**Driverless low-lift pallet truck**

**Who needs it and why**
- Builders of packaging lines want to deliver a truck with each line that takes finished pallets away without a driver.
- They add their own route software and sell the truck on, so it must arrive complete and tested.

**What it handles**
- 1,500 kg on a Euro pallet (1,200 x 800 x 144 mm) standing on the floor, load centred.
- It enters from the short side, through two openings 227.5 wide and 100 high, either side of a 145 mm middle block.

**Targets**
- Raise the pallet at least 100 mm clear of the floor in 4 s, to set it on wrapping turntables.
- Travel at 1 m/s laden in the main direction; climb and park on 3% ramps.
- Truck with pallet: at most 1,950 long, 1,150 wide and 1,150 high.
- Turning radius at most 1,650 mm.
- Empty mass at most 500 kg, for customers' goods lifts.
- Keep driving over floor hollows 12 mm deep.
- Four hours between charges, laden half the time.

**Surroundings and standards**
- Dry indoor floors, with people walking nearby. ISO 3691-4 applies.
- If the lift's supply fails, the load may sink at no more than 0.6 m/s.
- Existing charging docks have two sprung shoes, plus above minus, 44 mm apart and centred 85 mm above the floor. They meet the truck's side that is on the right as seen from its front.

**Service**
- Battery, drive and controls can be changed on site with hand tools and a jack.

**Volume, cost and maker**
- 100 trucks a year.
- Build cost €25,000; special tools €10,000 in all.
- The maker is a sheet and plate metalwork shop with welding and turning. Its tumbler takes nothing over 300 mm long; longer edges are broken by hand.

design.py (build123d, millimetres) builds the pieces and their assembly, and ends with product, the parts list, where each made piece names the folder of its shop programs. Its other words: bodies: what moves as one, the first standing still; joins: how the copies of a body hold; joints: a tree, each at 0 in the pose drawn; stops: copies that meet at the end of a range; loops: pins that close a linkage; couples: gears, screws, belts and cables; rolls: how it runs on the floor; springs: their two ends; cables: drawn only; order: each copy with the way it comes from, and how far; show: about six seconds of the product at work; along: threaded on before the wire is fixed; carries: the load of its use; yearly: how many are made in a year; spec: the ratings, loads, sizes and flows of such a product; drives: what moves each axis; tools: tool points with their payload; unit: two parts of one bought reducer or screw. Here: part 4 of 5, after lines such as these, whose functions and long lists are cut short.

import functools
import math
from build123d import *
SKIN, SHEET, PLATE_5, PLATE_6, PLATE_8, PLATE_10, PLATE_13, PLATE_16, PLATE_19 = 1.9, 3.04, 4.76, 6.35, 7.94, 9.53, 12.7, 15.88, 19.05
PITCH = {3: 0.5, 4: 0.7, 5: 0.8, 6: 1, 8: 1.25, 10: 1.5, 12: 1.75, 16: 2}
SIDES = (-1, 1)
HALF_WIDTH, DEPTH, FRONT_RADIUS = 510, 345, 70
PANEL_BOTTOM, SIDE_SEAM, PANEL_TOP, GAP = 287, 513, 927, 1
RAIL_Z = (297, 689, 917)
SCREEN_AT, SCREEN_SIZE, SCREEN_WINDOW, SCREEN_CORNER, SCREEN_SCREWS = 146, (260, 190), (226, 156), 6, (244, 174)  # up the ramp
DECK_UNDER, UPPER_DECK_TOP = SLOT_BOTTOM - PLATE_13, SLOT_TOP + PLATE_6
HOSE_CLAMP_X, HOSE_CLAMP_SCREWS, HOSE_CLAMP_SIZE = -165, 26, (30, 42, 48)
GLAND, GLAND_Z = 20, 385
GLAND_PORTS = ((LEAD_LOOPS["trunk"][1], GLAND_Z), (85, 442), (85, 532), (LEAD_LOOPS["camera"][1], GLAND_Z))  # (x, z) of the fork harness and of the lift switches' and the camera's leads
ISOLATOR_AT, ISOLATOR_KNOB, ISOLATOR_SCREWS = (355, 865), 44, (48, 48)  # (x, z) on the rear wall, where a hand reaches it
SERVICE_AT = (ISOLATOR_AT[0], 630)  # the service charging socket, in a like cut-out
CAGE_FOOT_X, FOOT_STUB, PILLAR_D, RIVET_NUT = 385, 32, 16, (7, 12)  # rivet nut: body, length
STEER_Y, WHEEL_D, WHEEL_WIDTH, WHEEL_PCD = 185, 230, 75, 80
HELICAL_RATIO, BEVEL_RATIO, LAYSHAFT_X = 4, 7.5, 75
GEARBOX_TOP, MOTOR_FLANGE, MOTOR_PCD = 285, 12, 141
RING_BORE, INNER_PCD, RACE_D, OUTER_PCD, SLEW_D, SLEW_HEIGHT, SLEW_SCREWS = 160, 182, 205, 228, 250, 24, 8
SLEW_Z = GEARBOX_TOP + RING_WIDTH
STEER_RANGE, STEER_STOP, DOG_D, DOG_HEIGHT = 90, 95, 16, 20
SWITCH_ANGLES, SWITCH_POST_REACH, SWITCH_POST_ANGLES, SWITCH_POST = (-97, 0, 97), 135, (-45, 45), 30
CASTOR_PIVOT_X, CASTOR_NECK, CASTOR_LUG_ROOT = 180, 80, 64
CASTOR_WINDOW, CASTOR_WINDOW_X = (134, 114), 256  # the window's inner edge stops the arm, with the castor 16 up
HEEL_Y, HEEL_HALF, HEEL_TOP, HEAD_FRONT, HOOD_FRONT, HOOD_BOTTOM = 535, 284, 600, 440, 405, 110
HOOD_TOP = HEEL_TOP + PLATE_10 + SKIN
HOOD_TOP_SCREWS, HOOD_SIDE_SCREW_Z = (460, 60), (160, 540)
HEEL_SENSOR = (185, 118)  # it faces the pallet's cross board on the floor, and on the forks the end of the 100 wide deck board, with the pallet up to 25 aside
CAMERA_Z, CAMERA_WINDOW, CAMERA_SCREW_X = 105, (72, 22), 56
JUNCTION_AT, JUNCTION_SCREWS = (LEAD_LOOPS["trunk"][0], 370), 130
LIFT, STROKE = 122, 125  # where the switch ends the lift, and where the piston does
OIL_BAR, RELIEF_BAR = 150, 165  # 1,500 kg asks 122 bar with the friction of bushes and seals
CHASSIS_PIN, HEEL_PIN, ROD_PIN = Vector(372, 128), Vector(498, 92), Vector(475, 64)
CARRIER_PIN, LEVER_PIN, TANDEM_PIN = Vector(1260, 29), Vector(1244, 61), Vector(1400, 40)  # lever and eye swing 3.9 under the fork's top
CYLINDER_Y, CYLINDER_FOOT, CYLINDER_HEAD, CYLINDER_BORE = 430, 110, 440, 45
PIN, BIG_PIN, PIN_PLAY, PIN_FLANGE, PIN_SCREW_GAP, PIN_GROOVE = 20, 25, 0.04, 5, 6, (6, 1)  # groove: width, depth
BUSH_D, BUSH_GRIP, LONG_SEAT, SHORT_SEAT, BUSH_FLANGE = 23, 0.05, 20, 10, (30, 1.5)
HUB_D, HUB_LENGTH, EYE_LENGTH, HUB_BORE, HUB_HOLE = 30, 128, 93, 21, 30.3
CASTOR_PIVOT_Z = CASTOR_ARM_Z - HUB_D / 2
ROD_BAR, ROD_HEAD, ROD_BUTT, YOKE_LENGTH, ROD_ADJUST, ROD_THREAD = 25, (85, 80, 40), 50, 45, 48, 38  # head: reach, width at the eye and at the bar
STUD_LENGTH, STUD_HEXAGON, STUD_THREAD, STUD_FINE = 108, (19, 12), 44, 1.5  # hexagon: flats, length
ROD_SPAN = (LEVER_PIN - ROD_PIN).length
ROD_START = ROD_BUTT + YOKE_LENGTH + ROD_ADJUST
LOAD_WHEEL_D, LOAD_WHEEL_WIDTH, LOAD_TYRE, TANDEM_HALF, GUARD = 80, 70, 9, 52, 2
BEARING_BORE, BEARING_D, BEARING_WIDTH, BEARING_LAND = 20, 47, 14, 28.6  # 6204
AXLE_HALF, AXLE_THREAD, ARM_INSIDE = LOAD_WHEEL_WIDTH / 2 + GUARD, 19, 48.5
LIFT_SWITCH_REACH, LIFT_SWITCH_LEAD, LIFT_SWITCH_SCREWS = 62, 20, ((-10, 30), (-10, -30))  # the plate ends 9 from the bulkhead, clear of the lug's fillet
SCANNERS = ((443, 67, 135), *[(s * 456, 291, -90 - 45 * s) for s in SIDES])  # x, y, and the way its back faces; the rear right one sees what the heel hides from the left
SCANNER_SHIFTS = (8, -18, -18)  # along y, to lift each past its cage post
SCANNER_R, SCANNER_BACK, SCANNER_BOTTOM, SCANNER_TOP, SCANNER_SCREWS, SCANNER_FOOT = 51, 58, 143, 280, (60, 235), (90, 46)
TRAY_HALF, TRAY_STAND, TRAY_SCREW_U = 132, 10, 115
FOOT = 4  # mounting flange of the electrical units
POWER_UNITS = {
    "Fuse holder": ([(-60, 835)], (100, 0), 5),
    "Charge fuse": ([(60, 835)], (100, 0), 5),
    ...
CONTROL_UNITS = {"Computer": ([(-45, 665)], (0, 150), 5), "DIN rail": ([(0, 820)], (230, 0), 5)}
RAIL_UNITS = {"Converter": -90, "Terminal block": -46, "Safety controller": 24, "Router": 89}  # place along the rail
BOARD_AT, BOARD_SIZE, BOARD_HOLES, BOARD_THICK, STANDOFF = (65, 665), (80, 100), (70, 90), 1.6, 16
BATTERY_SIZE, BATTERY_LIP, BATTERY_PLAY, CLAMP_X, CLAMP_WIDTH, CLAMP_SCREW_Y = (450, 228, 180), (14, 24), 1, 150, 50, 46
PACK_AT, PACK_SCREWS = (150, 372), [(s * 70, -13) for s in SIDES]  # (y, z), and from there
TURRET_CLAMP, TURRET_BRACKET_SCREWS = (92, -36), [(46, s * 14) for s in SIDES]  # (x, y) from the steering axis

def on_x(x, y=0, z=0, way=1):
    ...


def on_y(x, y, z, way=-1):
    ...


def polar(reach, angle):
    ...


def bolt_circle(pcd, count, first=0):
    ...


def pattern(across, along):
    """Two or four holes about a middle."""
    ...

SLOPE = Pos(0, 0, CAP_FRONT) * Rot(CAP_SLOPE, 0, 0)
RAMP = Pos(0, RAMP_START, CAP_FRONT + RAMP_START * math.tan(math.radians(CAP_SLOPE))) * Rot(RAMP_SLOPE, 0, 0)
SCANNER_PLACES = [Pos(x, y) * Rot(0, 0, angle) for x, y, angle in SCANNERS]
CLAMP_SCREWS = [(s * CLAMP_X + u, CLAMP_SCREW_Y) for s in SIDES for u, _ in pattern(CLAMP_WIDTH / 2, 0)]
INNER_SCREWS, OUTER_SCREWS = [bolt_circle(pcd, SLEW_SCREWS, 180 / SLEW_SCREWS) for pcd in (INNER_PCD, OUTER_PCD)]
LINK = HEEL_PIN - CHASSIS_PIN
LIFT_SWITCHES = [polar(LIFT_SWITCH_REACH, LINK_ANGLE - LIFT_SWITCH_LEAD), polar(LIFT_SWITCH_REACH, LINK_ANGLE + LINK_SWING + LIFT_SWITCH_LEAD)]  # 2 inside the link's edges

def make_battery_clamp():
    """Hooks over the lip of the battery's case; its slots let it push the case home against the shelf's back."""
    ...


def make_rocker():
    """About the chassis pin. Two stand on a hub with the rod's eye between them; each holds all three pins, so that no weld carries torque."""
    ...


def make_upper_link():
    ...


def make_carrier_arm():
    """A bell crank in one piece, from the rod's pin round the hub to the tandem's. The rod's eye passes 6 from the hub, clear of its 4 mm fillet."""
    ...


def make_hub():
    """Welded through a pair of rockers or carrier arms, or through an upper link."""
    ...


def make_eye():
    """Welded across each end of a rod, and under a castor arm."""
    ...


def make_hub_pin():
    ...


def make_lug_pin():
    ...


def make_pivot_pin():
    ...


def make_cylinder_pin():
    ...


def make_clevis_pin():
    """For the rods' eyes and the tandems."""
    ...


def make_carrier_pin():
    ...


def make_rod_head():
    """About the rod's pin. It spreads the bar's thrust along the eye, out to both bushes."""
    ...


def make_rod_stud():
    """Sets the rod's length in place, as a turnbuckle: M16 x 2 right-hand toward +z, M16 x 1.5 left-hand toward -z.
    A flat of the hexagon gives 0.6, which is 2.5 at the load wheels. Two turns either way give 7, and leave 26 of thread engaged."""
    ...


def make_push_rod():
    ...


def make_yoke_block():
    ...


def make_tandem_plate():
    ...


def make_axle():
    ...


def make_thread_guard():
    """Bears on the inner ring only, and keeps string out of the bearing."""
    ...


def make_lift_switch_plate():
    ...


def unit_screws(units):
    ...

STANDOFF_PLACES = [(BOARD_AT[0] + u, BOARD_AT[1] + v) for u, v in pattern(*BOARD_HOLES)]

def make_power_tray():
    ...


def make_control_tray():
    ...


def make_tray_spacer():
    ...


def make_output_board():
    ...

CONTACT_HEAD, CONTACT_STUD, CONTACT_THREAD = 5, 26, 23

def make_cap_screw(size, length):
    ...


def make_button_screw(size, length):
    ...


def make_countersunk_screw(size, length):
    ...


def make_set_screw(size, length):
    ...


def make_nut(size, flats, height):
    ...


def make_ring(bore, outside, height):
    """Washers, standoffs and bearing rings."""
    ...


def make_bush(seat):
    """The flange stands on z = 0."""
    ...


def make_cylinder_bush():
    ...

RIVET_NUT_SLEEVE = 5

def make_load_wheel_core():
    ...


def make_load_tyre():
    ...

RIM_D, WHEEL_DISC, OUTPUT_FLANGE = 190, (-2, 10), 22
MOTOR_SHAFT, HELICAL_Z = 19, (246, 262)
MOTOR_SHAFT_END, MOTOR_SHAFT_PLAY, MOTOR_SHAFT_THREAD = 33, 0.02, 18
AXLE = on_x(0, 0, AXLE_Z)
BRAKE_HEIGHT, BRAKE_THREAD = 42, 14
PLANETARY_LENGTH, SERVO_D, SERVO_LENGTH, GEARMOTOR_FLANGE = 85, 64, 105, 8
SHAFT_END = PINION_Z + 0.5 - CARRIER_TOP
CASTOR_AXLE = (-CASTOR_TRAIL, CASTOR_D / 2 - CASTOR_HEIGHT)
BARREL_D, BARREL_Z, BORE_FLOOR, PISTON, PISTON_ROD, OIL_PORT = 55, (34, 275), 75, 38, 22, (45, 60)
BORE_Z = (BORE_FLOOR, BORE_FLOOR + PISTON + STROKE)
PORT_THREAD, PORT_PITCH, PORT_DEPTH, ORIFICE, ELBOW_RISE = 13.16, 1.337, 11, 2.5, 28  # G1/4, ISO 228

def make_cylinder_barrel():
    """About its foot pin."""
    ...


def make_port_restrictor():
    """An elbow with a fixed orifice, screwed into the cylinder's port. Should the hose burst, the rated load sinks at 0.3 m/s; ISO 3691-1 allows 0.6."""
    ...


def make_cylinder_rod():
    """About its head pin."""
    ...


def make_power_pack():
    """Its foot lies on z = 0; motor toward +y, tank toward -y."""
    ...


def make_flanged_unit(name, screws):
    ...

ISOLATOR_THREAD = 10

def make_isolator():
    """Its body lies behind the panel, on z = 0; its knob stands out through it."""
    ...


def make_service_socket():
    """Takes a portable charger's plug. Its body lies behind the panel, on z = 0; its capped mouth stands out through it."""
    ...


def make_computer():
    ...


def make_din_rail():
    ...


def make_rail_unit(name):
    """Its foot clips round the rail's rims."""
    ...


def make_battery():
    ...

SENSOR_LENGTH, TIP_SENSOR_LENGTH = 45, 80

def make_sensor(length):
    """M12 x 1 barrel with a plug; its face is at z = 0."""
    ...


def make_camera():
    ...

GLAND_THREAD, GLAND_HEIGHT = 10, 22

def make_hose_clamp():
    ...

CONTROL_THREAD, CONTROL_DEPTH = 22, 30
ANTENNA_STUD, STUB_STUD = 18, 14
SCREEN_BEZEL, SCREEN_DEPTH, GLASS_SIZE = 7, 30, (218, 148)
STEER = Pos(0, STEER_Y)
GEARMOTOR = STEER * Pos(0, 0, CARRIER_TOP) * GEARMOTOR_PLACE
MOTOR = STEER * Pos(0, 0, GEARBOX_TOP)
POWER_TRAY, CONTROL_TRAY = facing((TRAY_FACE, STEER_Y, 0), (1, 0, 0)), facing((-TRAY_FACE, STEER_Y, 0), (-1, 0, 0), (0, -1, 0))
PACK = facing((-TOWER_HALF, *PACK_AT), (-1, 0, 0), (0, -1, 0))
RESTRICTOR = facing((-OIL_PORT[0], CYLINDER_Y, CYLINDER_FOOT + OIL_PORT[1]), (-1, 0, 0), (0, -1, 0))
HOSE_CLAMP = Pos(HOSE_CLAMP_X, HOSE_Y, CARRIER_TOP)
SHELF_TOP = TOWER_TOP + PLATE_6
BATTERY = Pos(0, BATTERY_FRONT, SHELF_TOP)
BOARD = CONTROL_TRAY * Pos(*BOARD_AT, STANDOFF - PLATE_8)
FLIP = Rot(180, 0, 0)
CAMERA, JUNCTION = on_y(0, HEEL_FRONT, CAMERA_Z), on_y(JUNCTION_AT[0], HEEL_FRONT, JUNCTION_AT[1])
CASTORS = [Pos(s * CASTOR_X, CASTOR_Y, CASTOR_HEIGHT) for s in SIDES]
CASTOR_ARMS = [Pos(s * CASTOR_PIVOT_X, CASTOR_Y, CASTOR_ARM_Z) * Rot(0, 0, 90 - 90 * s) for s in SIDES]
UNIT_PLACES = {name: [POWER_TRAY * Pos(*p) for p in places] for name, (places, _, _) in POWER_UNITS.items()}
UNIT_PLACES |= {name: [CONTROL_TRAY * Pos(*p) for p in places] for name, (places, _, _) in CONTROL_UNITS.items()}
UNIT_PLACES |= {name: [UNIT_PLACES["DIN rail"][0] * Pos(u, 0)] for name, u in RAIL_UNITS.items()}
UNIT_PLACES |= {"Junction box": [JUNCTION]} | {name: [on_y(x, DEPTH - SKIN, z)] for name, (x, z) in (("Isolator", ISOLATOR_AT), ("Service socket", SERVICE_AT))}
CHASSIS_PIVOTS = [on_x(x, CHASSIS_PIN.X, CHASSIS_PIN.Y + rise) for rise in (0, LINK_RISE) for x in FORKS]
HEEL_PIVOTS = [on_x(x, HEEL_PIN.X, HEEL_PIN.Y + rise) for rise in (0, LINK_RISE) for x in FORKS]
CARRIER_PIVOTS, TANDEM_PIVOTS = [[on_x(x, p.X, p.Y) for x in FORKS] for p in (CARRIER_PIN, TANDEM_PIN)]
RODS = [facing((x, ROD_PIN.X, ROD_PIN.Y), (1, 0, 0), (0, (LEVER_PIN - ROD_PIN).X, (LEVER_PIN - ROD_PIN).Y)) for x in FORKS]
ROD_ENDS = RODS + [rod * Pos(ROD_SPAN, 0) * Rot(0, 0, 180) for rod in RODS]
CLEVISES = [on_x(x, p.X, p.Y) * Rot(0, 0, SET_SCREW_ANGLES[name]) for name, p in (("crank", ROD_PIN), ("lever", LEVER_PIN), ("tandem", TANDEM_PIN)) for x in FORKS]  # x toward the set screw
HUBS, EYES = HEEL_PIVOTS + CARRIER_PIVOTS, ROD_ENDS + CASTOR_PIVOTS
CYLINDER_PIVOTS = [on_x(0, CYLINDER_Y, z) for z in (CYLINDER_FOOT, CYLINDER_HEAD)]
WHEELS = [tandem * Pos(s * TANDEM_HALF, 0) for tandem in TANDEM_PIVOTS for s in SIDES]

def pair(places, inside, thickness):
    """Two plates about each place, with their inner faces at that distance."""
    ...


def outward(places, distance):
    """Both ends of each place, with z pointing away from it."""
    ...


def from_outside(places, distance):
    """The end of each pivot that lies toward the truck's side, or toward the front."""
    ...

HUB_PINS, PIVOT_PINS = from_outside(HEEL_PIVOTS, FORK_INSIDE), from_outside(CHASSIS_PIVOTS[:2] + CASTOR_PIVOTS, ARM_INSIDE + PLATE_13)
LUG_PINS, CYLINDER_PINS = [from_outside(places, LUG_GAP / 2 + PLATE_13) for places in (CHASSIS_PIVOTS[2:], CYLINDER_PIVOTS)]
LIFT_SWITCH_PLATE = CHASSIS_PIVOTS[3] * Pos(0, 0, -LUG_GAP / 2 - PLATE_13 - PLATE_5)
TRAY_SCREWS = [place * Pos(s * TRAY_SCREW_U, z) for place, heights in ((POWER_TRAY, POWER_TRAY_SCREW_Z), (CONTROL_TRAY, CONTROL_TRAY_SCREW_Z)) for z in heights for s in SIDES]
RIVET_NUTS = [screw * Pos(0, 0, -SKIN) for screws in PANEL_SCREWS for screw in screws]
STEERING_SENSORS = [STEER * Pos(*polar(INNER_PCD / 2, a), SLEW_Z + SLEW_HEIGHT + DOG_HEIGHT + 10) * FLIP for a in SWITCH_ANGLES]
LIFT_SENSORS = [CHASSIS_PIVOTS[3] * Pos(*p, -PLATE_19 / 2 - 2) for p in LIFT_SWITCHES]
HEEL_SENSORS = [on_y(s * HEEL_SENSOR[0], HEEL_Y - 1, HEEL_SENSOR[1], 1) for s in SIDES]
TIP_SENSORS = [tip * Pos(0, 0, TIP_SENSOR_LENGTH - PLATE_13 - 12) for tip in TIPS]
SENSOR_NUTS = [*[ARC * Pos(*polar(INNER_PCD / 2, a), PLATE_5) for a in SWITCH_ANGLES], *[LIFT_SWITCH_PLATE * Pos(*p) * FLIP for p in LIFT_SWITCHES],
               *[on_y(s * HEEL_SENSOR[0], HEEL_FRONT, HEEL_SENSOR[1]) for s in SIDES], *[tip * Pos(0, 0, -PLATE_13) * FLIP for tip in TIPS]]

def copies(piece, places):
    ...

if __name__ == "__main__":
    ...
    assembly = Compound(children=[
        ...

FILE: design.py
        *copies(make_button_screw(5, 10), [Pos(u, (HEEL_Y + HEAD_FRONT) / 2 + v, HOOD_TOP) for u, v in pattern(*HOOD_TOP_SCREWS)]
                + [on_x(s * (HEEL_HALF + SKIN), HEEL_Y - PLATE_10 / 2, z, s) for s in SIDES for z in HOOD_SIDE_SCREW_Z]),  # Hood screw
        CAMERA * make_camera(),  # Camera-1
        JUNCTION * make_flanged_unit("Junction box", (0, JUNCTION_SCREWS)),  # Junction box-1
        *copies(make_cap_screw(5, 12), [CAMERA * Pos(*p, FOOT) for p in pattern(2 * CAMERA_SCREW_X, 0)] + [JUNCTION * Pos(*p, FOOT) for p in pattern(0, JUNCTION_SCREWS)]),  # Heel screw
        # Lift linkage
        *copies(make_rocker(), pair(CHASSIS_PIVOTS[:2], ARM_INSIDE, PLATE_13)),  # Rocker
        *copies(make_upper_link(), [place * Pos(0, 0, -PLATE_19 / 2) for place in CHASSIS_PIVOTS[2:]]),  # Upper link
        *copies(make_carrier_arm(), pair(CARRIER_PIVOTS, ARM_INSIDE, PLATE_13)),  # Carrier arm
        *copies(make_hub(), HUBS),  # Hub
        *copies(make_eye(), EYES),  # Eye
        *copies(make_bush(LONG_SEAT), outward(HUBS, HUB_LENGTH / 2) + outward(EYES, EYE_LENGTH / 2) + from_outside(CHASSIS_PIVOTS[2:], PLATE_19 / 2)),  # Bush
        *copies(make_bush(SHORT_SEAT), outward(CHASSIS_PIVOTS[:2], EYE_LENGTH / 2) + outward(TANDEM_PIVOTS, AXLE_HALF + PLATE_10)),  # Short bush
        *copies(make_hub_pin(), HUB_PINS),  # Hub pin
        *copies(make_lug_pin(), LUG_PINS),  # Lug pin
        *copies(make_pivot_pin(), PIVOT_PINS),  # Pivot pin
        *copies(make_cylinder_pin(), CYLINDER_PINS),  # Cylinder pin
        *copies(make_cap_screw(5, 16), [pin * Pos(size / 2 + PIN_SCREW_GAP, 0, PIN_FLANGE) for pins, size in ((HUB_PINS + LUG_PINS + PIVOT_PINS, PIN), (CYLINDER_PINS, BIG_PIN)) for pin in pins]),  # Pin screw
        *copies(make_carrier_pin(), CARRIER_PIVOTS),  # Carrier pin
        *copies(make_clevis_pin(), CLEVISES),  # Clevis pin
        *copies(make_set_screw(5, 8), [place * on_x(PIN / 2 - PIN_GROOVE[1] + 8, 0, ARM_INSIDE + PLATE_13 / 2) for place in CLEVISES]),  # Set screw
        *copies(make_rod_head(), [end * Rot(90, 0, 0) for end in ROD_ENDS]),  # Rod head
        *copies(make_yoke_block(), [rod * Pos(ROD_BUTT, 0) for rod in RODS]),  # Yoke block
        *copies(make_push_rod(), [rod * Pos(ROD_START, 0) for rod in RODS]),  # Push rod
        *copies(make_rod_stud(), [rod * on_x(ROD_START - ROD_ADJUST / 2) for rod in RODS]),  # Rod stud
        *copies(make_nut(16, 24, 8), [rod * on_x(ROD_START, way=-1) for rod in RODS]),  # Jam nut
        *copies(make_nut(16, 24, 8), [rod * on_x(ROD_START - ROD_ADJUST) for rod in RODS]),  # Fine jam nut
        Pos(0, CYLINDER_Y, CYLINDER_FOOT) * make_cylinder_barrel(),  # Cylinder barrel-1
        Pos(0, CYLINDER_Y, CYLINDER_HEAD) * make_cylinder_rod(),  # Cylinder rod-1
        *copies(make_cylinder_bush(), CYLINDER_PIVOTS),  # Cylinder bush
        RESTRICTOR * make_port_restrictor(),  # Port restrictor-1
        HOSE_CLAMP * make_hose_clamp(),  # Hose clamp-1
        *copies(make_cap_screw(6, 60), [HOSE_CLAMP * Pos(*p, HOSE_CLAMP_SIZE[2]) for p in pattern(0, HOSE_CLAMP_SCREWS)]),  # Hose clamp screw

        PACK * make_power_pack(),  # Power pack-1
        *copies(make_cap_screw(8, 20), [PACK * Pos(*p, 10) for p in PACK_SCREWS]),  # Pack screw
        # Tandems
        *copies(make_tandem_plate(), outward(TANDEM_PIVOTS, AXLE_HALF)),  # Tandem plate
        *copies(make_axle(), WHEELS),  # Axle
        *copies(make_countersunk_screw(10, 25), outward(WHEELS, AXLE_HALF + PLATE_10)),  # Axle screw
        *copies(make_thread_guard(), outward(WHEELS, LOAD_WHEEL_WIDTH / 2)),  # Thread guard
        *copies(make_ring(BEARING_BORE, BEARING_LAND, BEARING_WIDTH), outward(WHEELS, LOAD_WHEEL_WIDTH / 2 - BEARING_WIDTH)),  # Bearing inner
        *copies(make_ring(BEARING_LAND + 0.1, BEARING_D, BEARING_WIDTH), outward(WHEELS, LOAD_WHEEL_WIDTH / 2 - BEARING_WIDTH)),  # Bearing outer
        *copies(make_load_wheel_core(), WHEELS),  # Load wheel core
        *copies(make_load_tyre(), WHEELS),  # Load tyre
        # Sensors
        LIFT_SWITCH_PLATE * make_lift_switch_plate(),  # Lift switch plate-1
        *copies(make_cap_screw(5, 12), [LIFT_SWITCH_PLATE * Pos(*p) * FLIP for p in LIFT_SWITCH_SCREWS]),  # Switch plate screw
        *copies(make_sensor(SENSOR_LENGTH), STEERING_SENSORS + LIFT_SENSORS),  # Limit switch
        *copies(make_sensor(SENSOR_LENGTH), HEEL_SENSORS),  # Heel sensor
        *copies(make_sensor(TIP_SENSOR_LENGTH), TIP_SENSORS),  # Tip sensor
        *copies(make_nut(12, 18, 6), SENSOR_NUTS),  # Sensor nut
        # Supply and controls
        BATTERY * make_battery(),  # Battery-1
        *copies(make_battery_clamp(), [Pos(s * CLAMP_X, CLAMP_SCREW_Y, SHELF_TOP) for s in SIDES]),  # Battery clamp
        *copies(make_cap_screw(6, 10), [Pos(*p, SHELF_TOP + SHEET) for p in CLAMP_SCREWS]),  # Clamp screw
        POWER_TRAY * make_power_tray(),  # Power tray-1
        CONTROL_TRAY * make_control_tray(),  # Control tray-1
        *copies(make_tray_spacer(), [place * Pos(0, 0, -PLATE_8 - TRAY_STAND) for place in TRAY_SCREWS]),  # Tray spacer
        *copies(make_cap_screw(6, 30), TRAY_SCREWS),  # Tray screw
        *copies(make_flanged_unit("Fuse holder", POWER_UNITS["Fuse holder"][1]), UNIT_PLACES["Fuse holder"]),  # Fuse holder
        *copies(make_flanged_unit("Charge fuse", POWER_UNITS["Charge fuse"][1]), UNIT_PLACES["Charge fuse"]),  # Charge fuse
        *copies(make_isolator(), UNIT_PLACES["Isolator"]),  # Isolator
        *copies(make_button_screw(5, 10), [on_y(ISOLATOR_AT[0] + u, DEPTH, ISOLATOR_AT[1] + v, 1) for u, v in pattern(*ISOLATOR_SCREWS)]),  # Isolator screw
        *copies(make_service_socket(), UNIT_PLACES["Service socket"]),  # Service socket
        *copies(make_button_screw(5, 10), [on_y(SERVICE_AT[0] + u, DEPTH, SERVICE_AT[1] + v, 1) for u, v in pattern(*ISOLATOR_SCREWS)]),  # Socket screw
        *copies(make_flanged_unit("Contactor", POWER_UNITS["Contactor"][1]), UNIT_PLACES["Contactor"]),  # Contactor
        *copies(make_flanged_unit("Minus bar", POWER_UNITS["Minus bar"][1]), UNIT_PLACES["Minus bar"]),  # Minus bar
        *copies(make_flanged_unit("Traction controller", POWER_UNITS["Traction controller"][1]), UNIT_PLACES["Traction controller"]),  # Traction controller
        *copies(make_flanged_unit("Branch fuses", POWER_UNITS["Branch fuses"][1]), UNIT_PLACES["Branch fuses"]),  # Branch fuses
        *copies(make_flanged_unit("Steering controller", POWER_UNITS["Steering controller"][1]), UNIT_PLACES["Steering controller"]),  # Steering controller
        *copies(make_flanged_unit("Sounder", POWER_UNITS["Sounder"][1]), UNIT_PLACES["Sounder"]),  # Sounder
        *copies(make_button_screw(5, 12), [POWER_TRAY * Pos(*p, FOOT) for p in unit_screws(POWER_UNITS)]),  # Power unit screw
        *copies(make_computer(), UNIT_PLACES["Computer"]),  # Computer
        *copies(make_din_rail(), UNIT_PLACES["DIN rail"]),  # DIN rail
        *copies(make_button_screw(5, 12), [CONTROL_TRAY * Pos(*p, FOOT) for p in unit_screws(CONTROL_UNITS)[:2]]),  # Computer screw
        *copies(make_button_screw(5, 8), [CONTROL_TRAY * Pos(*p, 1) for p in unit_screws(CONTROL_UNITS)[2:]]),  # Rail screw
        *copies(make_rail_unit("Converter"), UNIT_PLACES["Converter"]),  # Converter
        *copies(make_rail_unit("Terminal block"), UNIT_PLACES["Terminal block"]),  # Terminal block
        *copies(make_rail_unit("Safety controller"), UNIT_PLACES["Safety controller"]),  # Safety controller
        *copies(make_rail_unit("Router"), UNIT_PLACES["Router"]),  # Router
        *copies(make_ring(3, 4.2, STANDOFF), [CONTROL_TRAY * Pos(*p, -PLATE_8) for p in STANDOFF_PLACES]),  # Standoff
        BOARD * make_output_board(),  # Output board-1
        *copies(make_button_screw(3, 6), [BOARD * Pos(*p, BOARD_THICK) for p in pattern(*BOARD_HOLES)]),  # Board screw
    ])


# ---------------------------------------------------------------- the product

def made(name, material, finish=None):
    return {name: {"folder": name.lower().replace(" ", "_"), "material": material, **({"finish": finish} if finish else {})}}


def all_made(material, finish, *names):
    return {key: value for name in names for key, value in made(name, material, finish).items()}


def standard(finish, **sizes):
    return {name.replace("_", " "): {"bought": size, "finish": finish} for name, size in sizes.items()}


def unit(name, finish, grams, **more):
    return {"bought": name, "finish": finish, "grams": grams, **more}


def thread(male, size, start, end, pitch=None):
    return {"male": male, "d": size, "pitch": pitch or PITCH[size], "from": list(start), "to": list(end)}


def tapped(size, points, z0, z1, pitch=None):
    return [thread(False, size, (*p, z0), (*p, z1), pitch) for p in points]


def some(name, *numbers):
    return [f"{name}-{k}" for k in numbers]


def first(name, count, start=1):
    return some(name, *range(start, start + count))


def one(*names):
    return [f"{name}-1" for name in names]


def xyz(place):
    return [round(v, 3) for v in place.position]


def way_of(place):
    return [round(v, 4) for v in place.z_axis.direction]


S355, S235, DC01, GALVANISED, CRMO = "structural steel S355", "mild steel S235", "steel DC01", "galvanised steel DX51D", "alloy steel 42CrMo4"
GLOSS, SATIN, ZINC, BLACK = "#0b0b0d paint", "#1b1b1d paint", "zinc steel", "black plastic"
GEARBOX = "helical and bevel wheel gearbox 30:1 with taper roller bearings and lip seal"
TRACTION_MOTOR = "AC traction motor 48 V 1.5 kW 3000 rpm with 10 N m spring brake, hand release and two-output safety encoder"
GEARMOTOR_NAME = "servo motor 48 V 400 W with two-output absolute safety encoder and planetary gearbox 35:1"
SLEWING_RING, CASTOR_NAME = "sealed four-point slewing ring bearing 160 x 250 x 25", "swivel castor 80 x 32, polyurethane, 200 kg"
CYLINDER_NAME, SCANNER_NAME = "hydraulic cylinder 45/22 x 125, single acting, 250 bar, with sintered breather and eyes 28 H7", "safety laser scanner 275 degrees with Ethernet data output, 24 V 7 W"
DRIVE_WHEEL, LOAD_WHEEL = "polyurethane drive wheel 230 x 75", "polyurethane load wheel 80 x 70, bore 47"
STOP_NAME, BUTTON_NAME, SELECTOR_NAME = "emergency stop button 22 mm, two channels", "push button 22 mm, red, 24 V", "illuminated selector switch 22 mm, green, 24 V"
SCREEN_NAME = "touch panel 10 inch, 24 V 12 W"
M22 = [thread(True, CONTROL_THREAD, (0, 0, 0), (0, 0, 8 - CONTROL_DEPTH), 1.5)]
M20 = [thread(True, GLAND, (0, 0, 0), (0, 0, -GLAND_THREAD), 1.5)]
M12 = lambda length: [thread(True, 12, (0, 0, 0), (0, 0, -length), 1)]
LEFT_HAND = {"left": True}

PIECES = {
    **all_made(S355, SATIN, "Deck", "Bulkhead", "Web", "Link lug", "Rocker lug", "Castor lug", "Foot rib", "Ledge", "Post"),
    **all_made(S235, SATIN, "Upper deck", "Apron", "Front liner", "Rear liner", "Pillar", "Band", "Fascia", "Bumper", "Skirt left", "Skirt right", "Shelf"),
    **all_made(S235, SATIN, "Cage post right", "Cage post left", "Cross rail", "Foot rail", "Foot stub", "Head rail"),
    **all_made(DC01, SATIN, "Front panel", "Rear wall", "Heel hood", "Guard cheek left", "Guard cheek right", "Guard bow"),
    **all_made(DC01, GLOSS, "Lower cover left", "Lower cover right", "Upper cover left", "Upper cover right"),
    **made("Top cap", "ABS", GLOSS),
    **made("Amber lens", "acrylic", "#d9783c plastic"),
    **all_made(GALVANISED, ZINC, "Cap bracket", "Scanner bracket", "Battery clamp", "Keeper"),
    **all_made("aluminium 5052-H32", "aluminium", "Power tray", "Control tray"),
    **all_made(S235, ZINC, "Fork", "Conduit", "Battery guide", "Tray spacer", "Switch post", "Steering dog", "Switch arc", "Lift switch plate", "Castor shim", "Turret bracket"),
    **all_made(S355, ZINC, "Heel plate", "Head plate", "Knee", "Head rib", "Pivot seat", "Tip plate", "Drive carrier", "Castor arm"),
    **all_made(S355, ZINC, "Rocker", "Upper link", "Carrier arm", "Hub", "Eye", "Rod head", "Yoke block", "Push rod", "Tandem plate"),
    **all_made(CRMO, None, "Hub pin", "Lug pin", "Pivot pin", "Cylinder pin", "Carrier pin", "Clevis pin", "Axle"),
    **made("Rod stud", CRMO, ZINC),
    **all_made(CRMO, "blackened steel", "Ring gear", "Pinion"),
    **all_made("free-cutting steel 11SMnPb30", ZINC, "Thread guard", "Spring sleeve"),
    **made("Nose", "aluminium 6061-T6", SATIN),
    **made("Charging block", "acetal (POM)", BLACK),
    **made("Spring", "spring steel", "blackened steel"),
    **made("Output board", "FR4"),
    **made("Charging contact", "brass C360"),
    # Screws are class 8.8. Those of the wheels, the drive unit and the linkage go in with medium threadlocker.
    **standard("blackened steel", Front_screw="ISO7380 M5x16", Rear_screw="ISO7380 M5x16", Cover_screw="ISO7380 M5x16", Wall_screw="ISO7380 M5x10", Skirt_screw="ISO7380 M5x10",
               Hood_screw="ISO7380 M5x10", Guard_screw="ISO7380 M5x12", Isolator_screw="ISO7380 M5x10", Socket_screw="ISO7380 M5x10", Bumper_screw="ISO7380 M6x10",
               Block_screw="ISO7380 M5x16", Set_screw="ISO4026 M5x8"),
    **standard(ZINC, Shelf_screw="ISO7380 M6x25", Screen_screw="ISO7380 M4x10", Keeper_screw="ISO7380 M5x12", Power_unit_screw="ISO7380 M5x12",
               Computer_screw="ISO7380 M5x12", Rail_screw="ISO7380 M5x8", Board_screw="ISO7380 M3x6", Cage_screw="ISO4762 M6x12", Top_screw="ISO4762 M6x12", Scanner_screw="ISO4762 M5x12",
               Bracket_screw="ISO4762 M6x10", Castor_screw="ISO4762 M8x20", Hanger_screw="ISO4017 M12x110", Ledge_screw="ISO4762 M10x30", Outer_ring_screw="ISO4762 M10x35",
               Inner_ring_screw="ISO4762 M8x50", Dog_screw="ISO4762 M8x30", Gearmotor_screw="ISO4762 M6x20", Pinion_screw="ISO4762 M6x16", Arc_screw="ISO4762 M6x45",
               Motor_screw="ISO4762 M6x25", Wheel_screw="ISO4762 M10x25", Nose_screw="ISO4762 M6x30", Heel_screw="ISO4762 M5x12", Pin_screw="ISO4762 M5x16",
               Pack_screw="ISO4762 M8x20", Switch_plate_screw="ISO4762 M5x12", Clamp_screw="ISO4762 M6x10", Tray_screw="ISO4762 M6x30", Axle_screw="ISO10642 M10x25",
               Jam_nut="ISO4035 M16", Antenna_nut="ISO4035 M16", Stub_nut="ISO4035 M6", Sensor_nut="ISO4035 M12x1", Contact_nut="ISO4032 M8", Block_nut="ISO7040 M5",
               Hanger_nut="ISO4032 M12", Hanger_washer="ISO7089 M12", Clinch_nut="CLINCH M6", Standoff="STANDOFF M3x16", Loop_clamp_screw="ISO4762 M5x12", Dowel="ISO2338 8x28",
               Lead_clamp_screw="ISO4762 M5x12", Clip_screw="ISO7380 M5x10", Turret_bracket_screw="ISO4762 M6x16", Hose_clamp_screw="ISO4762 M6x60", Input_screw="ISO10642 M6x20"),
    "Bearing inner": {"bought": "BEARING 6204"},
    "Bearing outer": {"bought": "BEARING 6204"},
    "Bush": unit("flanged plain bush ISO 3547 20 x 23 x 21.5, steel with PTFE lining", "steel", 19),
    "Short bush": unit("flanged plain bush ISO 3547 20 x 23 x 11.5, steel with PTFE lining", "steel", 11),
    "Cylinder bush": unit("plain bush ISO 3547 25 x 28 x 20, steel with PTFE lining", "steel", 19),
    "Trunk gland": unit("cable gland M20 x 1.5 with a split seal, 7 to 9 mm", "nickel", 34, threads=M20),
    "Switch gland": unit("cable gland M20 x 1.5 with a split seal, 5 to 7 mm", "nickel", 35, threads=M20),
    "Loop clamp": unit("split strain relief block for six cables", BLACK, 60, material="PA6-GF30"),
    "Trunk clamp": unit("stand-off strain relief clamp for an 8 mm cable", BLACK, 30, material="PA6-GF30"),
    "Lead clamp": unit("stand-off strain relief clamp for a 6 mm cable", BLACK, 30, material="PA6-GF30"),
    "Lead clip": unit("screw-on clip for two 4 mm cables", BLACK, 2, material="PA6"),
    "Tube plug": unit("ribbed tube plug 40 x 20", BLACK, 2, material="LDPE"),
    "Stub plug": unit("ribbed tube plug 20 x 20", BLACK, 1, material="LDPE"),
    "Hose grommet": unit("split grommet 13 x 25", "black rubber", 7, material="rubber NBR"),
    "Hose clamp": unit("split pipe clamp DIN 3015 for 13 mm, with riser and cover plate", BLACK, 60, material="PA6-GF30"),
    "Port restrictor": unit(f"adjustable restrictor elbow G1/4 with a {ORIFICE} mm orifice and its seal, 350 bar", ZINC, 75, material="steel C45",
                            threads=[thread(True, PORT_THREAD, (0, 0, 0), (0, 0, -PORT_DEPTH), PORT_PITCH)]),
    "Lower grommet": unit("grommet 32 x 40, for 12.7 plate", "black rubber", 12, material="rubber NBR"),
    "Upper grommet": unit("grommet 32 x 40, for 6.35 plate", "black rubber", 8, material="rubber NBR"),
    "Rivet nut": unit("flush blind rivet nut M5, knurled steel", ZINC, 2, set=True, threads=tapped(5, [(0, 0)], -RIVET_NUT_SLEEVE, -RIVET_NUT[1])),
    "Cable lug": unit("angled cable lug 25 mm2, M8", "nickel", 12, material="copper"),
    "Pinion washer": unit("large washer ISO 7094 6.6 x 22 x 2", ZINC, 5),
    "Ledge washer": unit("heavy washer DIN 7349 10.5 x 25 x 4", ZINC, 13),
    "Fine jam nut": unit("left-hand thin hexagon nut DIN 439 M16 x 1.5 LH", ZINC, 19, material="mild steel S235", threads=[thread(False, 16, (0, 0, 0), (0, 0, 8), STUD_FINE) | LEFT_HAND]),
    "Panel nut": unit("lock nut M22 x 1.5", BLACK, 3, threads=[thread(False, CONTROL_THREAD, (0, 0, 0), (0, 0, 6), 1.5)]),
    "Gearbox housing": unit(GEARBOX, "dark grey paint", 15500, material="cast iron", threads=tapped(8, INNER_SCREWS, GEARBOX_TOP, GEARBOX_TOP - 19)
                            + tapped(6, bolt_circle(MOTOR_PCD, 4, 45), GEARBOX_TOP, GEARBOX_TOP - 16)),
    "Gearbox output": unit(GEARBOX, "steel", 3200, threads=tapped(10, bolt_circle(WHEEL_PCD, 5), WHEEL_DISC[1], OUTPUT_FLANGE)),
    "Gearbox layshaft": unit(GEARBOX, "steel", 1500),
    "Gearbox input": unit(GEARBOX, "steel", 130),
    "Taper bearing": unit(GEARBOX, "steel", 320),
    "Shaft seal": unit(GEARBOX, "black rubber", 25, material="rubber NBR"),
    "Traction stator": unit(TRACTION_MOTOR, "aluminium", 7800),
    "Traction rotor": unit(TRACTION_MOTOR, "steel", 4200, threads=tapped(6, [(0, 0)], -MOTOR_SHAFT_END, MOTOR_SHAFT_THREAD - MOTOR_SHAFT_END)),
    "Traction brake": unit(TRACTION_MOTOR, "blackened steel", 1800, threads=tapped(6, TURRET_BRACKET_SCREWS, BRAKE_HEIGHT, BRAKE_HEIGHT - BRAKE_THREAD)),
    "Traction encoder": unit(TRACTION_MOTOR, BLACK, 250),
    "Drive rim": unit(DRIVE_WHEEL, "grey paint", 4500, material="cast iron"),
    "Drive tyre": unit(DRIVE_WHEEL, "#8a4b1c rubber", 1200, material="TPU"),
    "Load wheel core": unit(LOAD_WHEEL, "steel", 850),
    "Load tyre": unit(LOAD_WHEEL, "#8a4b1c rubber", 170, material="TPU"),
    "Slewing ring inner": unit(SLEWING_RING, "steel", 2300, threads=tapped(8, [(INNER_PCD / 2, 0)], SLEW_HEIGHT, SLEW_HEIGHT - 16)),
    "Slewing ring outer": unit(SLEWING_RING, "steel", 2800, threads=tapped(10, OUTER_SCREWS, SLEW_HEIGHT + 1, 1)),
    "Planetary housing": unit(GEARMOTOR_NAME, "aluminium", 1000),
    "Planetary output": unit(GEARMOTOR_NAME, "steel", 700, threads=tapped(6, [(0, 0)], SHAFT_END, SHAFT_END + 18)),
    "Steering stator": unit(GEARMOTOR_NAME, "black paint", 1100),
    "Steering rotor": unit(GEARMOTOR_NAME, "steel", 400),
    "Castor plate": unit(CASTOR_NAME, ZINC, 500),
    "Castor fork": unit(CASTOR_NAME, ZINC, 550),
    "Castor wheel": unit(CASTOR_NAME, "aluminium", 240),
    "Castor tyre": unit(CASTOR_NAME, "#8a4b1c rubber", 85, material="TPU"),
    "Cylinder barrel": unit(CYLINDER_NAME, "black paint", 2650, material="steel C45",
                            threads=[thread(False, PORT_THREAD, (-OIL_PORT[0], 0, OIL_PORT[1]), (PORT_DEPTH + 2 - OIL_PORT[0], 0, OIL_PORT[1]), PORT_PITCH)]),
    "Cylinder rod": unit(CYLINDER_NAME, "chrome", 1300, material="steel C45"),
    "Power pack": unit(f"hydraulic power pack 48 V 1.2 kW 3.8 l/min, with tank, check valve, relief valve {RELIEF_BAR} bar, strainer, 24 V lowering valve and restrictor", "dark grey paint", 11500),
    "Battery": unit("lithium iron phosphate battery 51.2 V 80 Ah in a steel case, with BMS protection and thermistor", "#28405c paint", 46000),
    "Fuse holder": unit("fuse holder with fuse 125 A, 80 V", BLACK, 200),
    "Charge fuse": unit("fuse holder with fuse 63 A, 80 V", BLACK, 200),
    "Branch fuses": unit("three-way fuse box with fuses 30 A, 10 A and 5 A, 80 V", BLACK, 150),
    "Isolator": unit("lockable panel-mount battery isolator switch 250 A, 60 V", "#b5281e plastic", 300, threads=tapped(5, pattern(*ISOLATOR_SCREWS), 0, ISOLATOR_THREAD)),
    "Service socket": unit("touch-proof panel-mount DC charging socket 80 A, 80 V, with pilot contact and cap", BLACK, 180, threads=tapped(5, pattern(*ISOLATOR_SCREWS), 0, ISOLATOR_THREAD)),
    "Contactor": unit("DC contactor 48 V 125 A, 24 V coil with suppressor, and mirror contact", BLACK, 500),
    "Minus bar": unit("insulated busbar 250 A", BLACK, 350),
    "Traction controller": unit("AC motor controller 48 V 120 A with CAN, safe torque off and precharge from its key input", "aluminium", 1500),
    "Steering controller": unit("servo controller 48 V 25 A with CAN, safe torque off and precharge from its key input", "aluminium", 600),
    "Sounder": unit("sounder 24 V 3 W", BLACK, 150),
    "Computer": unit("fanless industrial computer 24 V 30 W with CAN and six Ethernet ports, two with PoE", "aluminium", 1200),
    "DIN rail": unit("DIN rail 35 x 7.5", ZINC, 85),
    "Converter": unit("DC/DC converter 48 V to 24 V 240 W with remote input, DIN rail clip", "aluminium", 600),
    "Terminal block": unit("fused terminal block 24 V 10 A, DIN rail clip", "grey plastic", 150),
    "Safety controller": unit("safety controller 24 V 8 W, PL d, with speed and angle monitor and 2 A outputs, DIN rail clip", "#e5c100 plastic", 600),
    "Router": unit("radio router with Ethernet switch 24 V 8 W, DIN rail clip", "dark grey plastic", 350),
    "Junction box": unit("sensor junction box, four M8 sockets and an M12 trunk, 24 V", BLACK, 200),
    "Camera": unit("depth camera 4 W, Ethernet with PoE", BLACK, 150),
    "Limit switch": unit("inductive switch M12 x 1, 4 mm range, 24 V", "chrome", 30, threads=M12(SENSOR_LENGTH)),
    "Heel sensor": unit("photoelectric sensor M12 x 1, 24 V", "chrome", 30, threads=M12(SENSOR_LENGTH)),
    "Tip sensor": unit("photoelectric sensor M12 x 1 with red light, 24 V", "#e02020 plastic", 45, threads=M12(TIP_SENSOR_LENGTH)),
    "Scanner": unit(SCANNER_NAME, BLACK, 1000, threads=[thread(False, 5, (SCANNER_BACK, s * SCANNER_SCREWS[0] / 2, SCANNER_SCREWS[1]),
                                                               (SCANNER_BACK - 12, s * SCANNER_SCREWS[0] / 2, SCANNER_SCREWS[1])) for s in SIDES]),
    "Scanner hood": unit(SCANNER_NAME, "#08080a plastic", 150),
    "Light strip": unit("LED light strip in a silicone diffuser 20 x 4, 24 V 20 W", "#ff3a24 plastic", 120, material="silicone"),
    "Stop collar": unit(STOP_NAME, "#e5c100 plastic", 45, threads=M22),
    "Stop head": unit(STOP_NAME, "#d0281e plastic", 15),
    "Button bezel": unit(BUTTON_NAME, BLACK, 25, threads=M22),
    "Button cap": unit(BUTTON_NAME, "#a3242c plastic", 5),
    "Selector bezel": unit(SELECTOR_NAME, BLACK, 25, threads=M22),
    "Selector lever": unit(SELECTOR_NAME, "#12b874 plastic", 5),
    "Mode knob": unit("rotary switch 22 mm with knob, 24 V", BLACK, 35, threads=M22),
    "Release button": unit("flush push button 22 mm, 24 V", BLACK, 25, threads=M22),
    "Key lock": unit("key switch 22 mm, 60 V 5 A", "#cfd2d6 paint", 70, threads=M22),
    "Antenna": unit("puck antenna 2.4 and 5 GHz", BLACK, 110, threads=[thread(True, 16, (0, 0, 0), (0, 0, -ANTENNA_STUD))]),
    "Stub antenna": unit("stub antenna 868 MHz", BLACK, 6, threads=[thread(True, 6, (0, 0, 0), (0, 0, -STUB_STUD))]),
    "Screen": unit(SCREEN_NAME, "dark grey plastic", 1100, threads=tapped(4, pattern(*SCREEN_SCREWS), 0, SCREEN_BEZEL - 1)),
    "Screen glass": unit(SCREEN_NAME, "#aeb4c4 plastic", 140, material="glass"),
}
PIECES["Charging contact"]["threads"] = [thread(True, 8, (0, 0, CONTACT_THREAD - CONTACT_STUD), (0, 0, -CONTACT_STUD))]
PIECES["Push rod"]["threads"] = [thread(False, 16, (0, 0, 0), (ROD_THREAD, 0, 0))]
PIECES["Yoke block"]["threads"] = [thread(False, 16, (0, 0, 0), (YOKE_LENGTH, 0, 0), STUD_FINE) | LEFT_HAND]
PIECES["Rod stud"]["threads"] = [thread(True, 16, (0, 0, s * (STUD_LENGTH / 2 - STUD_THREAD)), (0, 0, s * STUD_LENGTH / 2), pitch) for s, pitch in zip(SIDES, (STUD_FINE, PITCH[16]))]
PIECES["Rod stud"]["threads"][0] |= LEFT_HAND
PIECES["Bulkhead"]["threads"] = tapped(GLAND, GLAND_PORTS, 0, PLATE_13, 1.5)
PIECES["Tip plate"]["threads"] = tapped(12, [(0, 0)], 0, PLATE_13, 1)
PIECES["Heel plate"]["threads"] = tapped(12, [(s * HEEL_SENSOR[0], HEEL_SENSOR[1]) for s in SIDES], 0, PLATE_10, 1)
PIECES["Switch arc"]["threads"] = tapped(12, [polar(INNER_PCD / 2, a) for a in SWITCH_ANGLES], 0, PLATE_5, 1)
PIECES["Lift switch plate"]["threads"] = tapped(12, LIFT_SWITCHES, 0, PLATE_5, 1)

# Long bushes: two to each of the six hubs and the six eyes, and one to each upper link. Short ones: the rockers' lugs and the tandems
hub_bushes = lambda k: first("Bush", 2, 2 * k - 1)
eye_bushes = lambda k: hub_bushes(len(HUBS) + k)
link_bush = lambda k: f"Bush-{2 * len(HUBS + EYES) + k}"
tandem_bushes = lambda k: two("Short bush", k + 2)
two = lambda name, k: first(name, 2, 2 * k - 1)
four = lambda name, k: first(name, 4, 4 * k - 3)
HANDS = {1: "left", 2: "right"}
WHEEL_NAMES = {1: "left inner wheel", 2: "left outer wheel", 3: "right inner wheel", 4: "right outer wheel"}
X, Y, Z, BACK_X, BACK_Y, BACK_Z = [1, 0, 0], [0, 1, 0], [0, 0, 1], [-1, 0, 0], [0, -1, 0], [0, 0, -1]
OUT = {1: BACK_X, 2: X}

BODIES = {
    "chassis": ["Deck-1"],
    "turret": [*one("Slewing ring inner", "Ring gear", "Steering dog", "Dog screw", "Gearbox housing", "Shaft seal", "Traction stator", "Traction brake", "Traction encoder"),
               *first("Inner ring screw", 8), *first("Taper bearing", 2), *first("Motor screw", 4),
               "Turret bracket-1", *first("Turret bracket screw", 2), "Loop clamp-2", *two("Loop clamp screw", 2)],
    "drive wheel": [*one("Gearbox output", "Drive rim", "Drive tyre"), *first("Wheel screw", 5)],
    "layshaft": one("Gearbox layshaft"),
    "traction rotor": one("Traction rotor", "Gearbox input", "Input screw"),
    "steering pinion": one("Planetary output", "Pinion", "Pinion washer", "Pinion screw"),
    "steering rotor": one("Steering rotor"),
    "barrel": one("Cylinder barrel", "Port restrictor", "Cylinder bush"),
    "piston": ["Cylinder rod-1", "Cylinder bush-2"],
    "fork frame": [*one("Heel plate", "Head plate", "Heel hood", "Camera", "Junction box", "Trunk clamp", "Lead clamp"), "Cylinder pin-2", *some("Pin screw", 1, 2, 3, 4, 12), *first("Sensor nut", 4, 6),
                   *[c for name in ("Fork", "Head rib", "Tip plate", "Conduit", "Nose", "Carrier pin", "Heel sensor", "Tip sensor") for c in first(name, 2)],
                   *[c for name in ("Knee", "Pivot seat", "Keeper", "Nose screw", "Heel screw", "Hub pin", "Lead clamp screw", "Lead clip", "Clip screw") for c in first(name, 4)],
                   *first("Keeper screw", 8), *first("Hood screw", 8)],
}
for k, hand in HANDS.items():
    BODIES |= {
        f"{hand} rocker": [*two("Rocker", k), f"Hub-{k}", *hub_bushes(k), f"Pivot pin-{k}", f"Pin screw-{k + 6}", f"Clevis pin-{k}", f"Set screw-{k}"],
        f"{hand} link": [f"Upper link-{k}", f"Hub-{k + 2}", *hub_bushes(k + 2), link_bush(k)],
        f"{hand} rod": [f"Push rod-{k}", f"Yoke block-{k}", f"Rod stud-{k}", f"Jam nut-{k}", f"Fine jam nut-{k}", *some("Rod head", k, k + 2), *some("Eye", k, k + 2), *eye_bushes(k), *eye_bushes(k + 2)],
        f"{hand} carrier": [*two("Carrier arm", k), f"Hub-{k + 4}", *hub_bushes(k + 4), *some("Clevis pin", k + 2, k + 4), *some("Set screw", k + 2, k + 4)],
        f"{hand} tandem": [*two("Tandem plate", k), *tandem_bushes(k), *two("Axle", k), *four("Axle screw", k), *four("Thread guard", k), *four("Bearing inner", k)],
        f"{hand} castor arm": [f"Castor arm-{k}", f"Eye-{k + 4}", *eye_bushes(k + 4), f"Castor shim-{k}", f"Castor plate-{k}", *four("Castor screw", k)],
        f"{hand} castor": [f"Castor fork-{k}"],
        f"{hand} castor wheel": [f"Castor wheel-{k}", f"Castor tyre-{k}"],
    }
BODIES |= {name: [f"Load wheel core-{k}", f"Load tyre-{k}", *two("Bearing outer", k)] for k, name in WHEEL_NAMES.items()}


def joined(how, host, guests):
    return [[guest, host, how] for guest in guests]


CAGE_POSTS = ["Cage post right-1", "Cage post left-1", "Cage post right-2", "Cage post left-2"]  # front right, front left, rear left, rear right


def cage_tube_at(place):
    """The tube that a rivet nut sits in."""
    x, y, z = place.position
    if abs(x) > CAGE_FOOT_X:
        return CAGE_POSTS[(x < 0) if y < DEPTH / 2 else 2 + (x > 0)]
    return "Cross rail-3" if y > DEPTH / 2 else ("Foot rail-1", "Cross rail-1", "Cross rail-2")[RAIL_Z.index(round(z))]


JOINS = [  # welds are MAG fillets: leg 6 on plate, 4 round the hubs on the plates' inner faces, stitches on sheet
    *[[f"Rivet nut-{k}", cage_tube_at(place), "crimp"] for k, place in enumerate(RIVET_NUTS, 1)],
    *joined("weld", "Bulkhead-1", ["Deck-1", *first("Web", 2), *first("Link lug", 4), *first("Rocker lug", 4), *first("Foot rib", 2)]),
    *joined("weld", "Deck-1", ["Apron-1", *first("Web", 2), *first("Castor lug", 4), *first("Post", 2), *one("Front liner", "Rear liner")]),
    ["Fascia-1", "Apron-1", "weld"],
    *joined("weld", "Web-1", ["Upper deck-1", "Ledge-1"]),
    *joined("weld", "Web-2", ["Upper deck-1", "Ledge-2"]),
    *joined("weld", "Upper deck-1", [*one("Front liner", "Rear liner", "Band"), *first("Post", 2), *first("Pillar", 4)]),
    *joined("weld", CAGE_POSTS[0], [*first("Cross rail", 2), "Foot rail-1", "Head rail-1"]),
    *joined("weld", CAGE_POSTS[1], [*first("Cross rail", 2), "Foot rail-1", "Head rail-2"]),
    *joined("weld", CAGE_POSTS[2], ["Cross rail-3", "Foot stub-1", "Head rail-2"]),
    *joined("weld", CAGE_POSTS[3], ["Cross rail-3", "Foot stub-2", "Head rail-1"]),
    *joined("weld", "Heel plate-1", [*first("Fork", 2), *first("Knee", 4), *first("Head rib", 2), "Head plate-1"]),
    *joined("weld", "Head plate-1", [*first("Knee", 4), *first("Head rib", 2)]),
    *joined("weld", "Guard bow-1", one("Guard cheek left", "Guard cheek right")),
    *[j for k in range(1, 7) for j in joined("press", f"Hub-{k}", hub_bushes(k)) + joined("press", f"Eye-{k}", eye_bushes(k))],
    *[j for k in WHEEL_NAMES for j in joined("press", f"Load wheel core-{k}", two("Bearing outer", k)) + joined("press", f"Axle-{k}", two("Bearing inner", k))],
    ["Cylinder bush-1", "Cylinder barrel-1", "press"], ["Cylinder bush-2", "Cylinder rod-1", "press"],
    *joined("glue", "Apron-1", ["Light strip-1", *first("Amber lens", 2)]),
    *joined("glue", "Top cap-1", first("Cap bracket", 2)),
    *[j for k in HANDS for j in joined("press", f"Cap bracket-{k}", first("Clinch nut", 3, 3 * k - 2))],
    *joined("press", "Slewing ring outer-1", first("Dowel", 2)),
    *[[plug, post, "press"] for plug, post in zip(first("Tube plug", 4) + first("Stub plug", 2), CAGE_POSTS + first("Foot stub", 2))],
    *joined("press", "Control tray-1", first("Standoff", 4)),
    *joined("snap", "Deck-1", first("Lower grommet", 2)), *joined("snap", "Upper deck-1", first("Upper grommet", 2)),
    ["Hose grommet-1", "Bulkhead-1", "snap"], ["Hose grommet-2", "Web-1", "snap"], ["Screen glass-1", "Screen-1", "glue"],
    *joined("snap", "DIN rail-1", one(*RAIL_UNITS)),
]
for k in HANDS:
    JOINS += [
        *joined("weld", f"Fork-{k}", [*two("Knee", k), *two("Pivot seat", k), f"Tip plate-{k}", f"Conduit-{k}"]),
        *joined("weld", f"Hub-{k}", two("Rocker", k)), [f"Upper link-{k}", f"Hub-{k + 2}", "weld"], *joined("weld", f"Hub-{k + 4}", two("Carrier arm", k)),
        *joined("weld", f"Rod head-{k}", [f"Eye-{k}", f"Yoke block-{k}"]), *joined("weld", f"Rod head-{k + 2}", [f"Eye-{k + 2}", f"Push rod-{k}"]),
        [f"Eye-{k + 4}", f"Castor arm-{k}", "weld"], [link_bush(k), f"Upper link-{k}", "press"],
        *[[bush, plate, "press"] for bush, plate in zip(two("Short bush", k) + tandem_bushes(k), two("Rocker lug", k) + two("Tandem plate", k))],
    ]


def hinge(name, on, moves, place, **more):
    return {"name": name, "type": "hinge", "on": on, "moves": moves, "at": xyz(place), "axis": way_of(place), **more}


def loop(a, b, place):
    return {"between": [a, b], "at": xyz(place), "axis": way_of(place)}


WINDOW_EDGE = Vector(CASTOR_WINDOW_X - CASTOR_PIVOT_X, DECK_UNDER - CASTOR_PIVOT_Z)
BUMP = round(math.degrees(math.asin(WINDOW_EDGE.Y / WINDOW_EDGE.length) - math.asin((HUB_D / 2 + PLATE_13) / WINDOW_EDGE.length)), 2)  # a castor arm's turn up to its stop


def turn_to(arm, point, distance):
    """The turn of an arm about the origin that puts its end at a distance from a point, anticlockwise of it."""
    opening = math.acos((arm.length ** 2 + point.length ** 2 - distance ** 2) / (2 * arm.length * point.length))
    return math.degrees(math.atan2(point.Y, point.X) + opening - math.atan2(arm.Y, arm.X))

def carrier_swing(stroke):
    """How far the wheel carriers have swung down at a stroke of the cylinder; the tandems turn back as far and stay level."""
    closed = CYLINDER_HEAD - CYLINDER_FOOT
    rocker = turn_to(LINK, LINK - (0, closed), closed + stroke)
    rod_pin = HEEL_PIN + (ROD_PIN - HEEL_PIN).rotate(Axis.Z, rocker) - CARRIER_PIN
    mirrored_y = lambda v: Vector(-v.X, v.Y)
    return round(turn_to(mirrored_y(LEVER_PIN - CARRIER_PIN), mirrored_y(rod_pin), ROD_SPAN), 1)


JOINTS = [
    hinge("steering", "chassis", "turret", STEER * Pos(0, 0, SLEW_Z + SLEW_HEIGHT / 2), range=[-STEER_RANGE, STEER_RANGE]),
    hinge("traction", "turret", "drive wheel", STEER * AXLE),
    hinge("layshaft", "turret", "layshaft", STEER * Pos(LAYSHAFT_X, 0, HELICAL_Z[0])),
    hinge("traction rotor", "turret", "traction rotor", MOTOR),
    hinge("steering pinion", "chassis", "steering pinion", GEARMOTOR),
    hinge("steering rotor", "chassis", "steering rotor", GEARMOTOR * Pos(0, 0, PLANETARY_LENGTH)),
    hinge("cylinder foot", "chassis", "barrel", CYLINDER_PIVOTS[0]),
    {"name": "lift", "type": "slide", "on": "barrel", "moves": "piston", "at": [0, CYLINDER_Y, CYLINDER_FOOT + BORE_Z[1]], "axis": Z, "range": [0, STROKE]},
]
LOOPS = [loop("piston", "fork frame", CYLINDER_PIVOTS[1]), loop("right rocker", "fork frame", HEEL_PIVOTS[1])]
for k, hand in HANDS.items():
    JOINTS += [
        hinge(f"{hand} rocker", "chassis", f"{hand} rocker", CHASSIS_PIVOTS[k - 1]),
        *([hinge("heel", "left rocker", "fork frame", HEEL_PIVOTS[0])] if k == 1 else []),
        hinge(f"{hand} link", "chassis", f"{hand} link", CHASSIS_PIVOTS[k + 1]),
        hinge(f"{hand} rod", f"{hand} rocker", f"{hand} rod", RODS[k - 1]),
        hinge(f"{hand} carrier", "fork frame", f"{hand} carrier", CARRIER_PIVOTS[k - 1]),
        # A tandem rocks freely at every height, and the floor keeps it level; its range is the turn that takes over the lift
        hinge(f"{hand} tandem", f"{hand} carrier", f"{hand} tandem", TANDEM_PIVOTS[k - 1], range=[0, carrier_swing(LIFT)], after={"lift": LIFT}, holds_by="load"),
        hinge(f"{hand} castor arm", "chassis", f"{hand} castor arm", CASTOR_ARMS[k - 1] * on_y(0, 0, -HUB_D / 2), range=[0, BUMP]),
        hinge(f"{hand} castor", f"{hand} castor arm", f"{hand} castor", CASTORS[k - 1] * Pos(0, 0, -12)),
        hinge(f"{hand} castor wheel", f"{hand} castor", f"{hand} castor wheel", CASTORS[k - 1] * on_x(0, *CASTOR_AXLE)),
    ]
    LOOPS += [loop(f"{hand} link", "fork frame", HEEL_PIVOTS[k + 1]), loop(f"{hand} rod", f"{hand} carrier", ROD_ENDS[k + 1])]
JOINTS += [hinge(name, f"{HANDS[(k + 1) // 2]} tandem", name, WHEELS[k - 1]) for k, name in WHEEL_NAMES.items()]


def put(names, way=None, travel=40, **more):
    return {"put": [names] if isinstance(names, str) else list(names), **({"from": way, "travel": travel} if way else {}), **more}


def group(name, *steps):
    return {"group": name, "steps": list(steps)}


def both_ends(names, travel=20, ways=(BACK_X, X)):
    return [put(name, way, travel) for name, way in zip(names, ways)]


def scanner_steps(k):
    back = way_of(SCANNER_PLACES[k - 1] * on_x(0))
    aside = [math.copysign(180, SCANNERS[k - 1][0]), 0, 0]
    way_out = [[0, 0, 4], [0, SCANNER_SHIFTS[k - 1], 0], [0, 0, PANEL_BOTTOM - SCANNER_BOTTOM - 3], aside]
    return [group(f"scanner {k}", put([f"Scanner-{k}", f"Scanner hood-{k}"]), put(f"Scanner bracket-{k}", back), put(two("Scanner screw", k), back, 15)),
            put(f"@scanner {k}", path=way_out), put(two("Bracket screw", k), path=[[0, 0, 100], aside])]


def wheel_steps(k):
    low, high = [[f"Bearing inner-{n}", f"Bearing outer-{n}"] for n in (2 * k - 1, 2 * k)]
    return group(f"wheel {k}", put([f"Load wheel core-{k}", f"Load tyre-{k}"]), put(low, BACK_X, 20), put(f"Axle-{k}", X, 80), put(high, X, 20), *both_ends(two("Thread guard", k)))


def linkage_steps(k):
    ahead, back = [way_of(RODS[k - 1] * on_x(0, way=way)) for way in (1, -1)]
    return [
        wheel_steps(2 * k - 1), wheel_steps(2 * k),
        group(f"tandem {k}", put(f"Tandem plate-{2 * k - 1}"), put(tandem_bushes(k)[0], BACK_X, 15), put(f"@wheel {2 * k - 1}", X), put(f"@wheel {2 * k}", X),
              put(some("Axle screw", 4 * k - 3, 4 * k - 1), BACK_X, 30), put(f"Tandem plate-{2 * k}", X), put(tandem_bushes(k)[1], X, 15), put(some("Axle screw", 4 * k - 2, 4 * k), X, 30)),
        group(f"carrier {k}", put(f"Hub-{k + 4}"), *both_ends(two("Carrier arm", k)), *both_ends(hub_bushes(k + 4), 25), put(f"Carrier pin-{k}", X, 160)),
        group(f"rocker {k}", put(f"Hub-{k}"), *both_ends(two("Rocker", k)), *both_ends(hub_bushes(k), 25)),
        group(f"yoke {k}", put(f"Yoke block-{k}"), put(f"Rod head-{k}", back), put(f"Eye-{k}", back), *both_ends(eye_bushes(k), 25)),
        group(f"stud {k}", put(f"Rod stud-{k}"), put(f"Jam nut-{k}", ahead, 45), put(f"Fine jam nut-{k}", back, 45)),
        group(f"linkage {k}", put(f"Push rod-{k}"), put(f"Rod head-{k + 2}", ahead), put(f"Eye-{k + 2}", ahead), *both_ends(eye_bushes(k + 2), 25), put(f"@stud {k}", back), put(f"@yoke {k}", back),
              put(f"@carrier {k}", Y, 80), put(f"Clevis pin-{k + 2}", X, 130), put(f"Set screw-{k + 2}", way_of(CLEVISES[k + 1] * on_x(0)), 12),
              put(f"@tandem {k}", Y, 160), put(f"Clevis pin-{k + 4}", X, 130), put(f"Set screw-{k + 4}", Y, 14),
              put(f"@rocker {k}", Z, 80), put(f"Clevis pin-{k}", X, 130), put(f"Set screw-{k}", BACK_Z, 12)),
        group(f"link {k}", put(f"Hub-{k + 2}"), put(f"Upper link-{k}", X, 90), *both_ends(hub_bushes(k + 2), 25), put(link_bush(k), OUT[k], 25)),
    ]


def fork_steps(k):
    return group(f"fork {k}", put(f"Fork-{k}"), put([*two("Pivot seat", k), f"Tip plate-{k}"], BACK_Z, 80), put(two("Knee", k), BACK_Y, 170),
                 put(f"Conduit-{k}", path=[[20 * SIDES[k - 1], 0, 0], [0, 0, -80]]))


def castor_steps(k):
    return [group(f"castor arm {k}", put(f"Castor arm-{k}"), put(f"Eye-{k + 4}", BACK_Z), *both_ends(eye_bushes(k + 4), 25, (Y, BACK_Y)), put(f"Castor shim-{k}", BACK_Z),
                  put([f"{part}-{k}" for part in ("Castor plate", "Castor fork", "Castor wheel", "Castor tyre")], BACK_Z),
                  *[put(some("Castor screw", 4 * k - n, 4 * k - n + 2), path=[[0, 0, -22], [0, 60 * s, 0]]) for n, s in zip((3, 2), SIDES)]),
            put(f"Spring sleeve-{k}", BACK_Z, 170), put(f"Spring-{k}", BACK_Z, 160), put(f"@castor arm {k}", BACK_Z, 100), put(f"Pivot pin-{k + 2}", path=[[0, -126, 0], [0, 0, -100]]),
            put(f"Pin screw-{k + 8}", BACK_Y, 20), put(f"Hanger washer-{k}", BACK_Z, 20), put(f"Hanger screw-{k}", BACK_Z, 120), put(f"Hanger nut-{k}", Z, 20)]


SLOPE_UP, RAMP_UP = way_of(SLOPE), way_of(RAMP)
SLOPE_DOWN, RAMP_DOWN = way_of(SLOPE * FLIP), way_of(RAMP * FLIP)
ORDER = [
    group("chassis", put("Bulkhead-1"), put(first("Foot rib", 2) + first("Rocker lug", 4), Y), put(some("Link lug", 1, 3), Y), put(some("Link lug", 2, 4), Y), put("Deck-1", BACK_Y),
          put(first("Castor lug", 4), BACK_Z), put("Apron-1", BACK_Z), put("Fascia-1", BACK_Y, 100), put(first("Web", 2), BACK_Y), *both_ends(first("Ledge", 2), 40, (X, BACK_X)), put(first("Post", 2), Z),
          group("ceiling", put("Upper deck-1"), put("Rear liner-1", BACK_Z), put(first("Pillar", 4), Z)), put("@ceiling", Z, 600), put("Front liner-1", BACK_Y, 350), put("Band-1", Z, 520),
          *both_ends(two("Short bush", 1), 15), *both_ends(two("Short bush", 2), 15)),
    put("@chassis"), put([*one("Trunk gland", "Hose grommet"), *first("Switch gland", 3)], Y), put("Hose grommet-2", BACK_X),
    put(first("Lower grommet", 2), BACK_Z, 20), put(first("Upper grommet", 2), Z, 20),
    *castor_steps(1), *castor_steps(2),
    put("Bumper-1", BACK_Y, 100), put(first("Bumper screw", 2), BACK_Y, 15), put("Light strip-1", BACK_Y, 100), put(first("Amber lens", 2), BACK_Y, 10),
    group("charging skirt", put("Skirt right-1"), put("Charging block-1", X), put(first("Block screw", 2), X, 20), put(first("Block nut", 2), BACK_X, 20), put(first("Charging contact", 2), X),
          put(first("Contact nut", 2), BACK_X, 20), put(first("Cable lug", 2), BACK_X, 20), put(first("Contact nut", 2, 3), BACK_X, 20)),
    put("@charging skirt", X, 60), put("Skirt left-1", BACK_X, 60), *both_ends(first("Skirt screw", 2), 15), put(first("Skirt screw", 4, 3), Y, 15),
    group("gearmotor", put(one("Planetary housing", "Planetary output", "Steering stator", "Steering rotor"))),
    group("carrier", put("Drive carrier-1"),
          put("@gearmotor", Z, 80), put(first("Gearmotor screw", 4), Z, 25), put("Pinion-1", BACK_Z), put("Pinion washer-1", BACK_Z, 10), put("Pinion screw-1", BACK_Z, 20)),
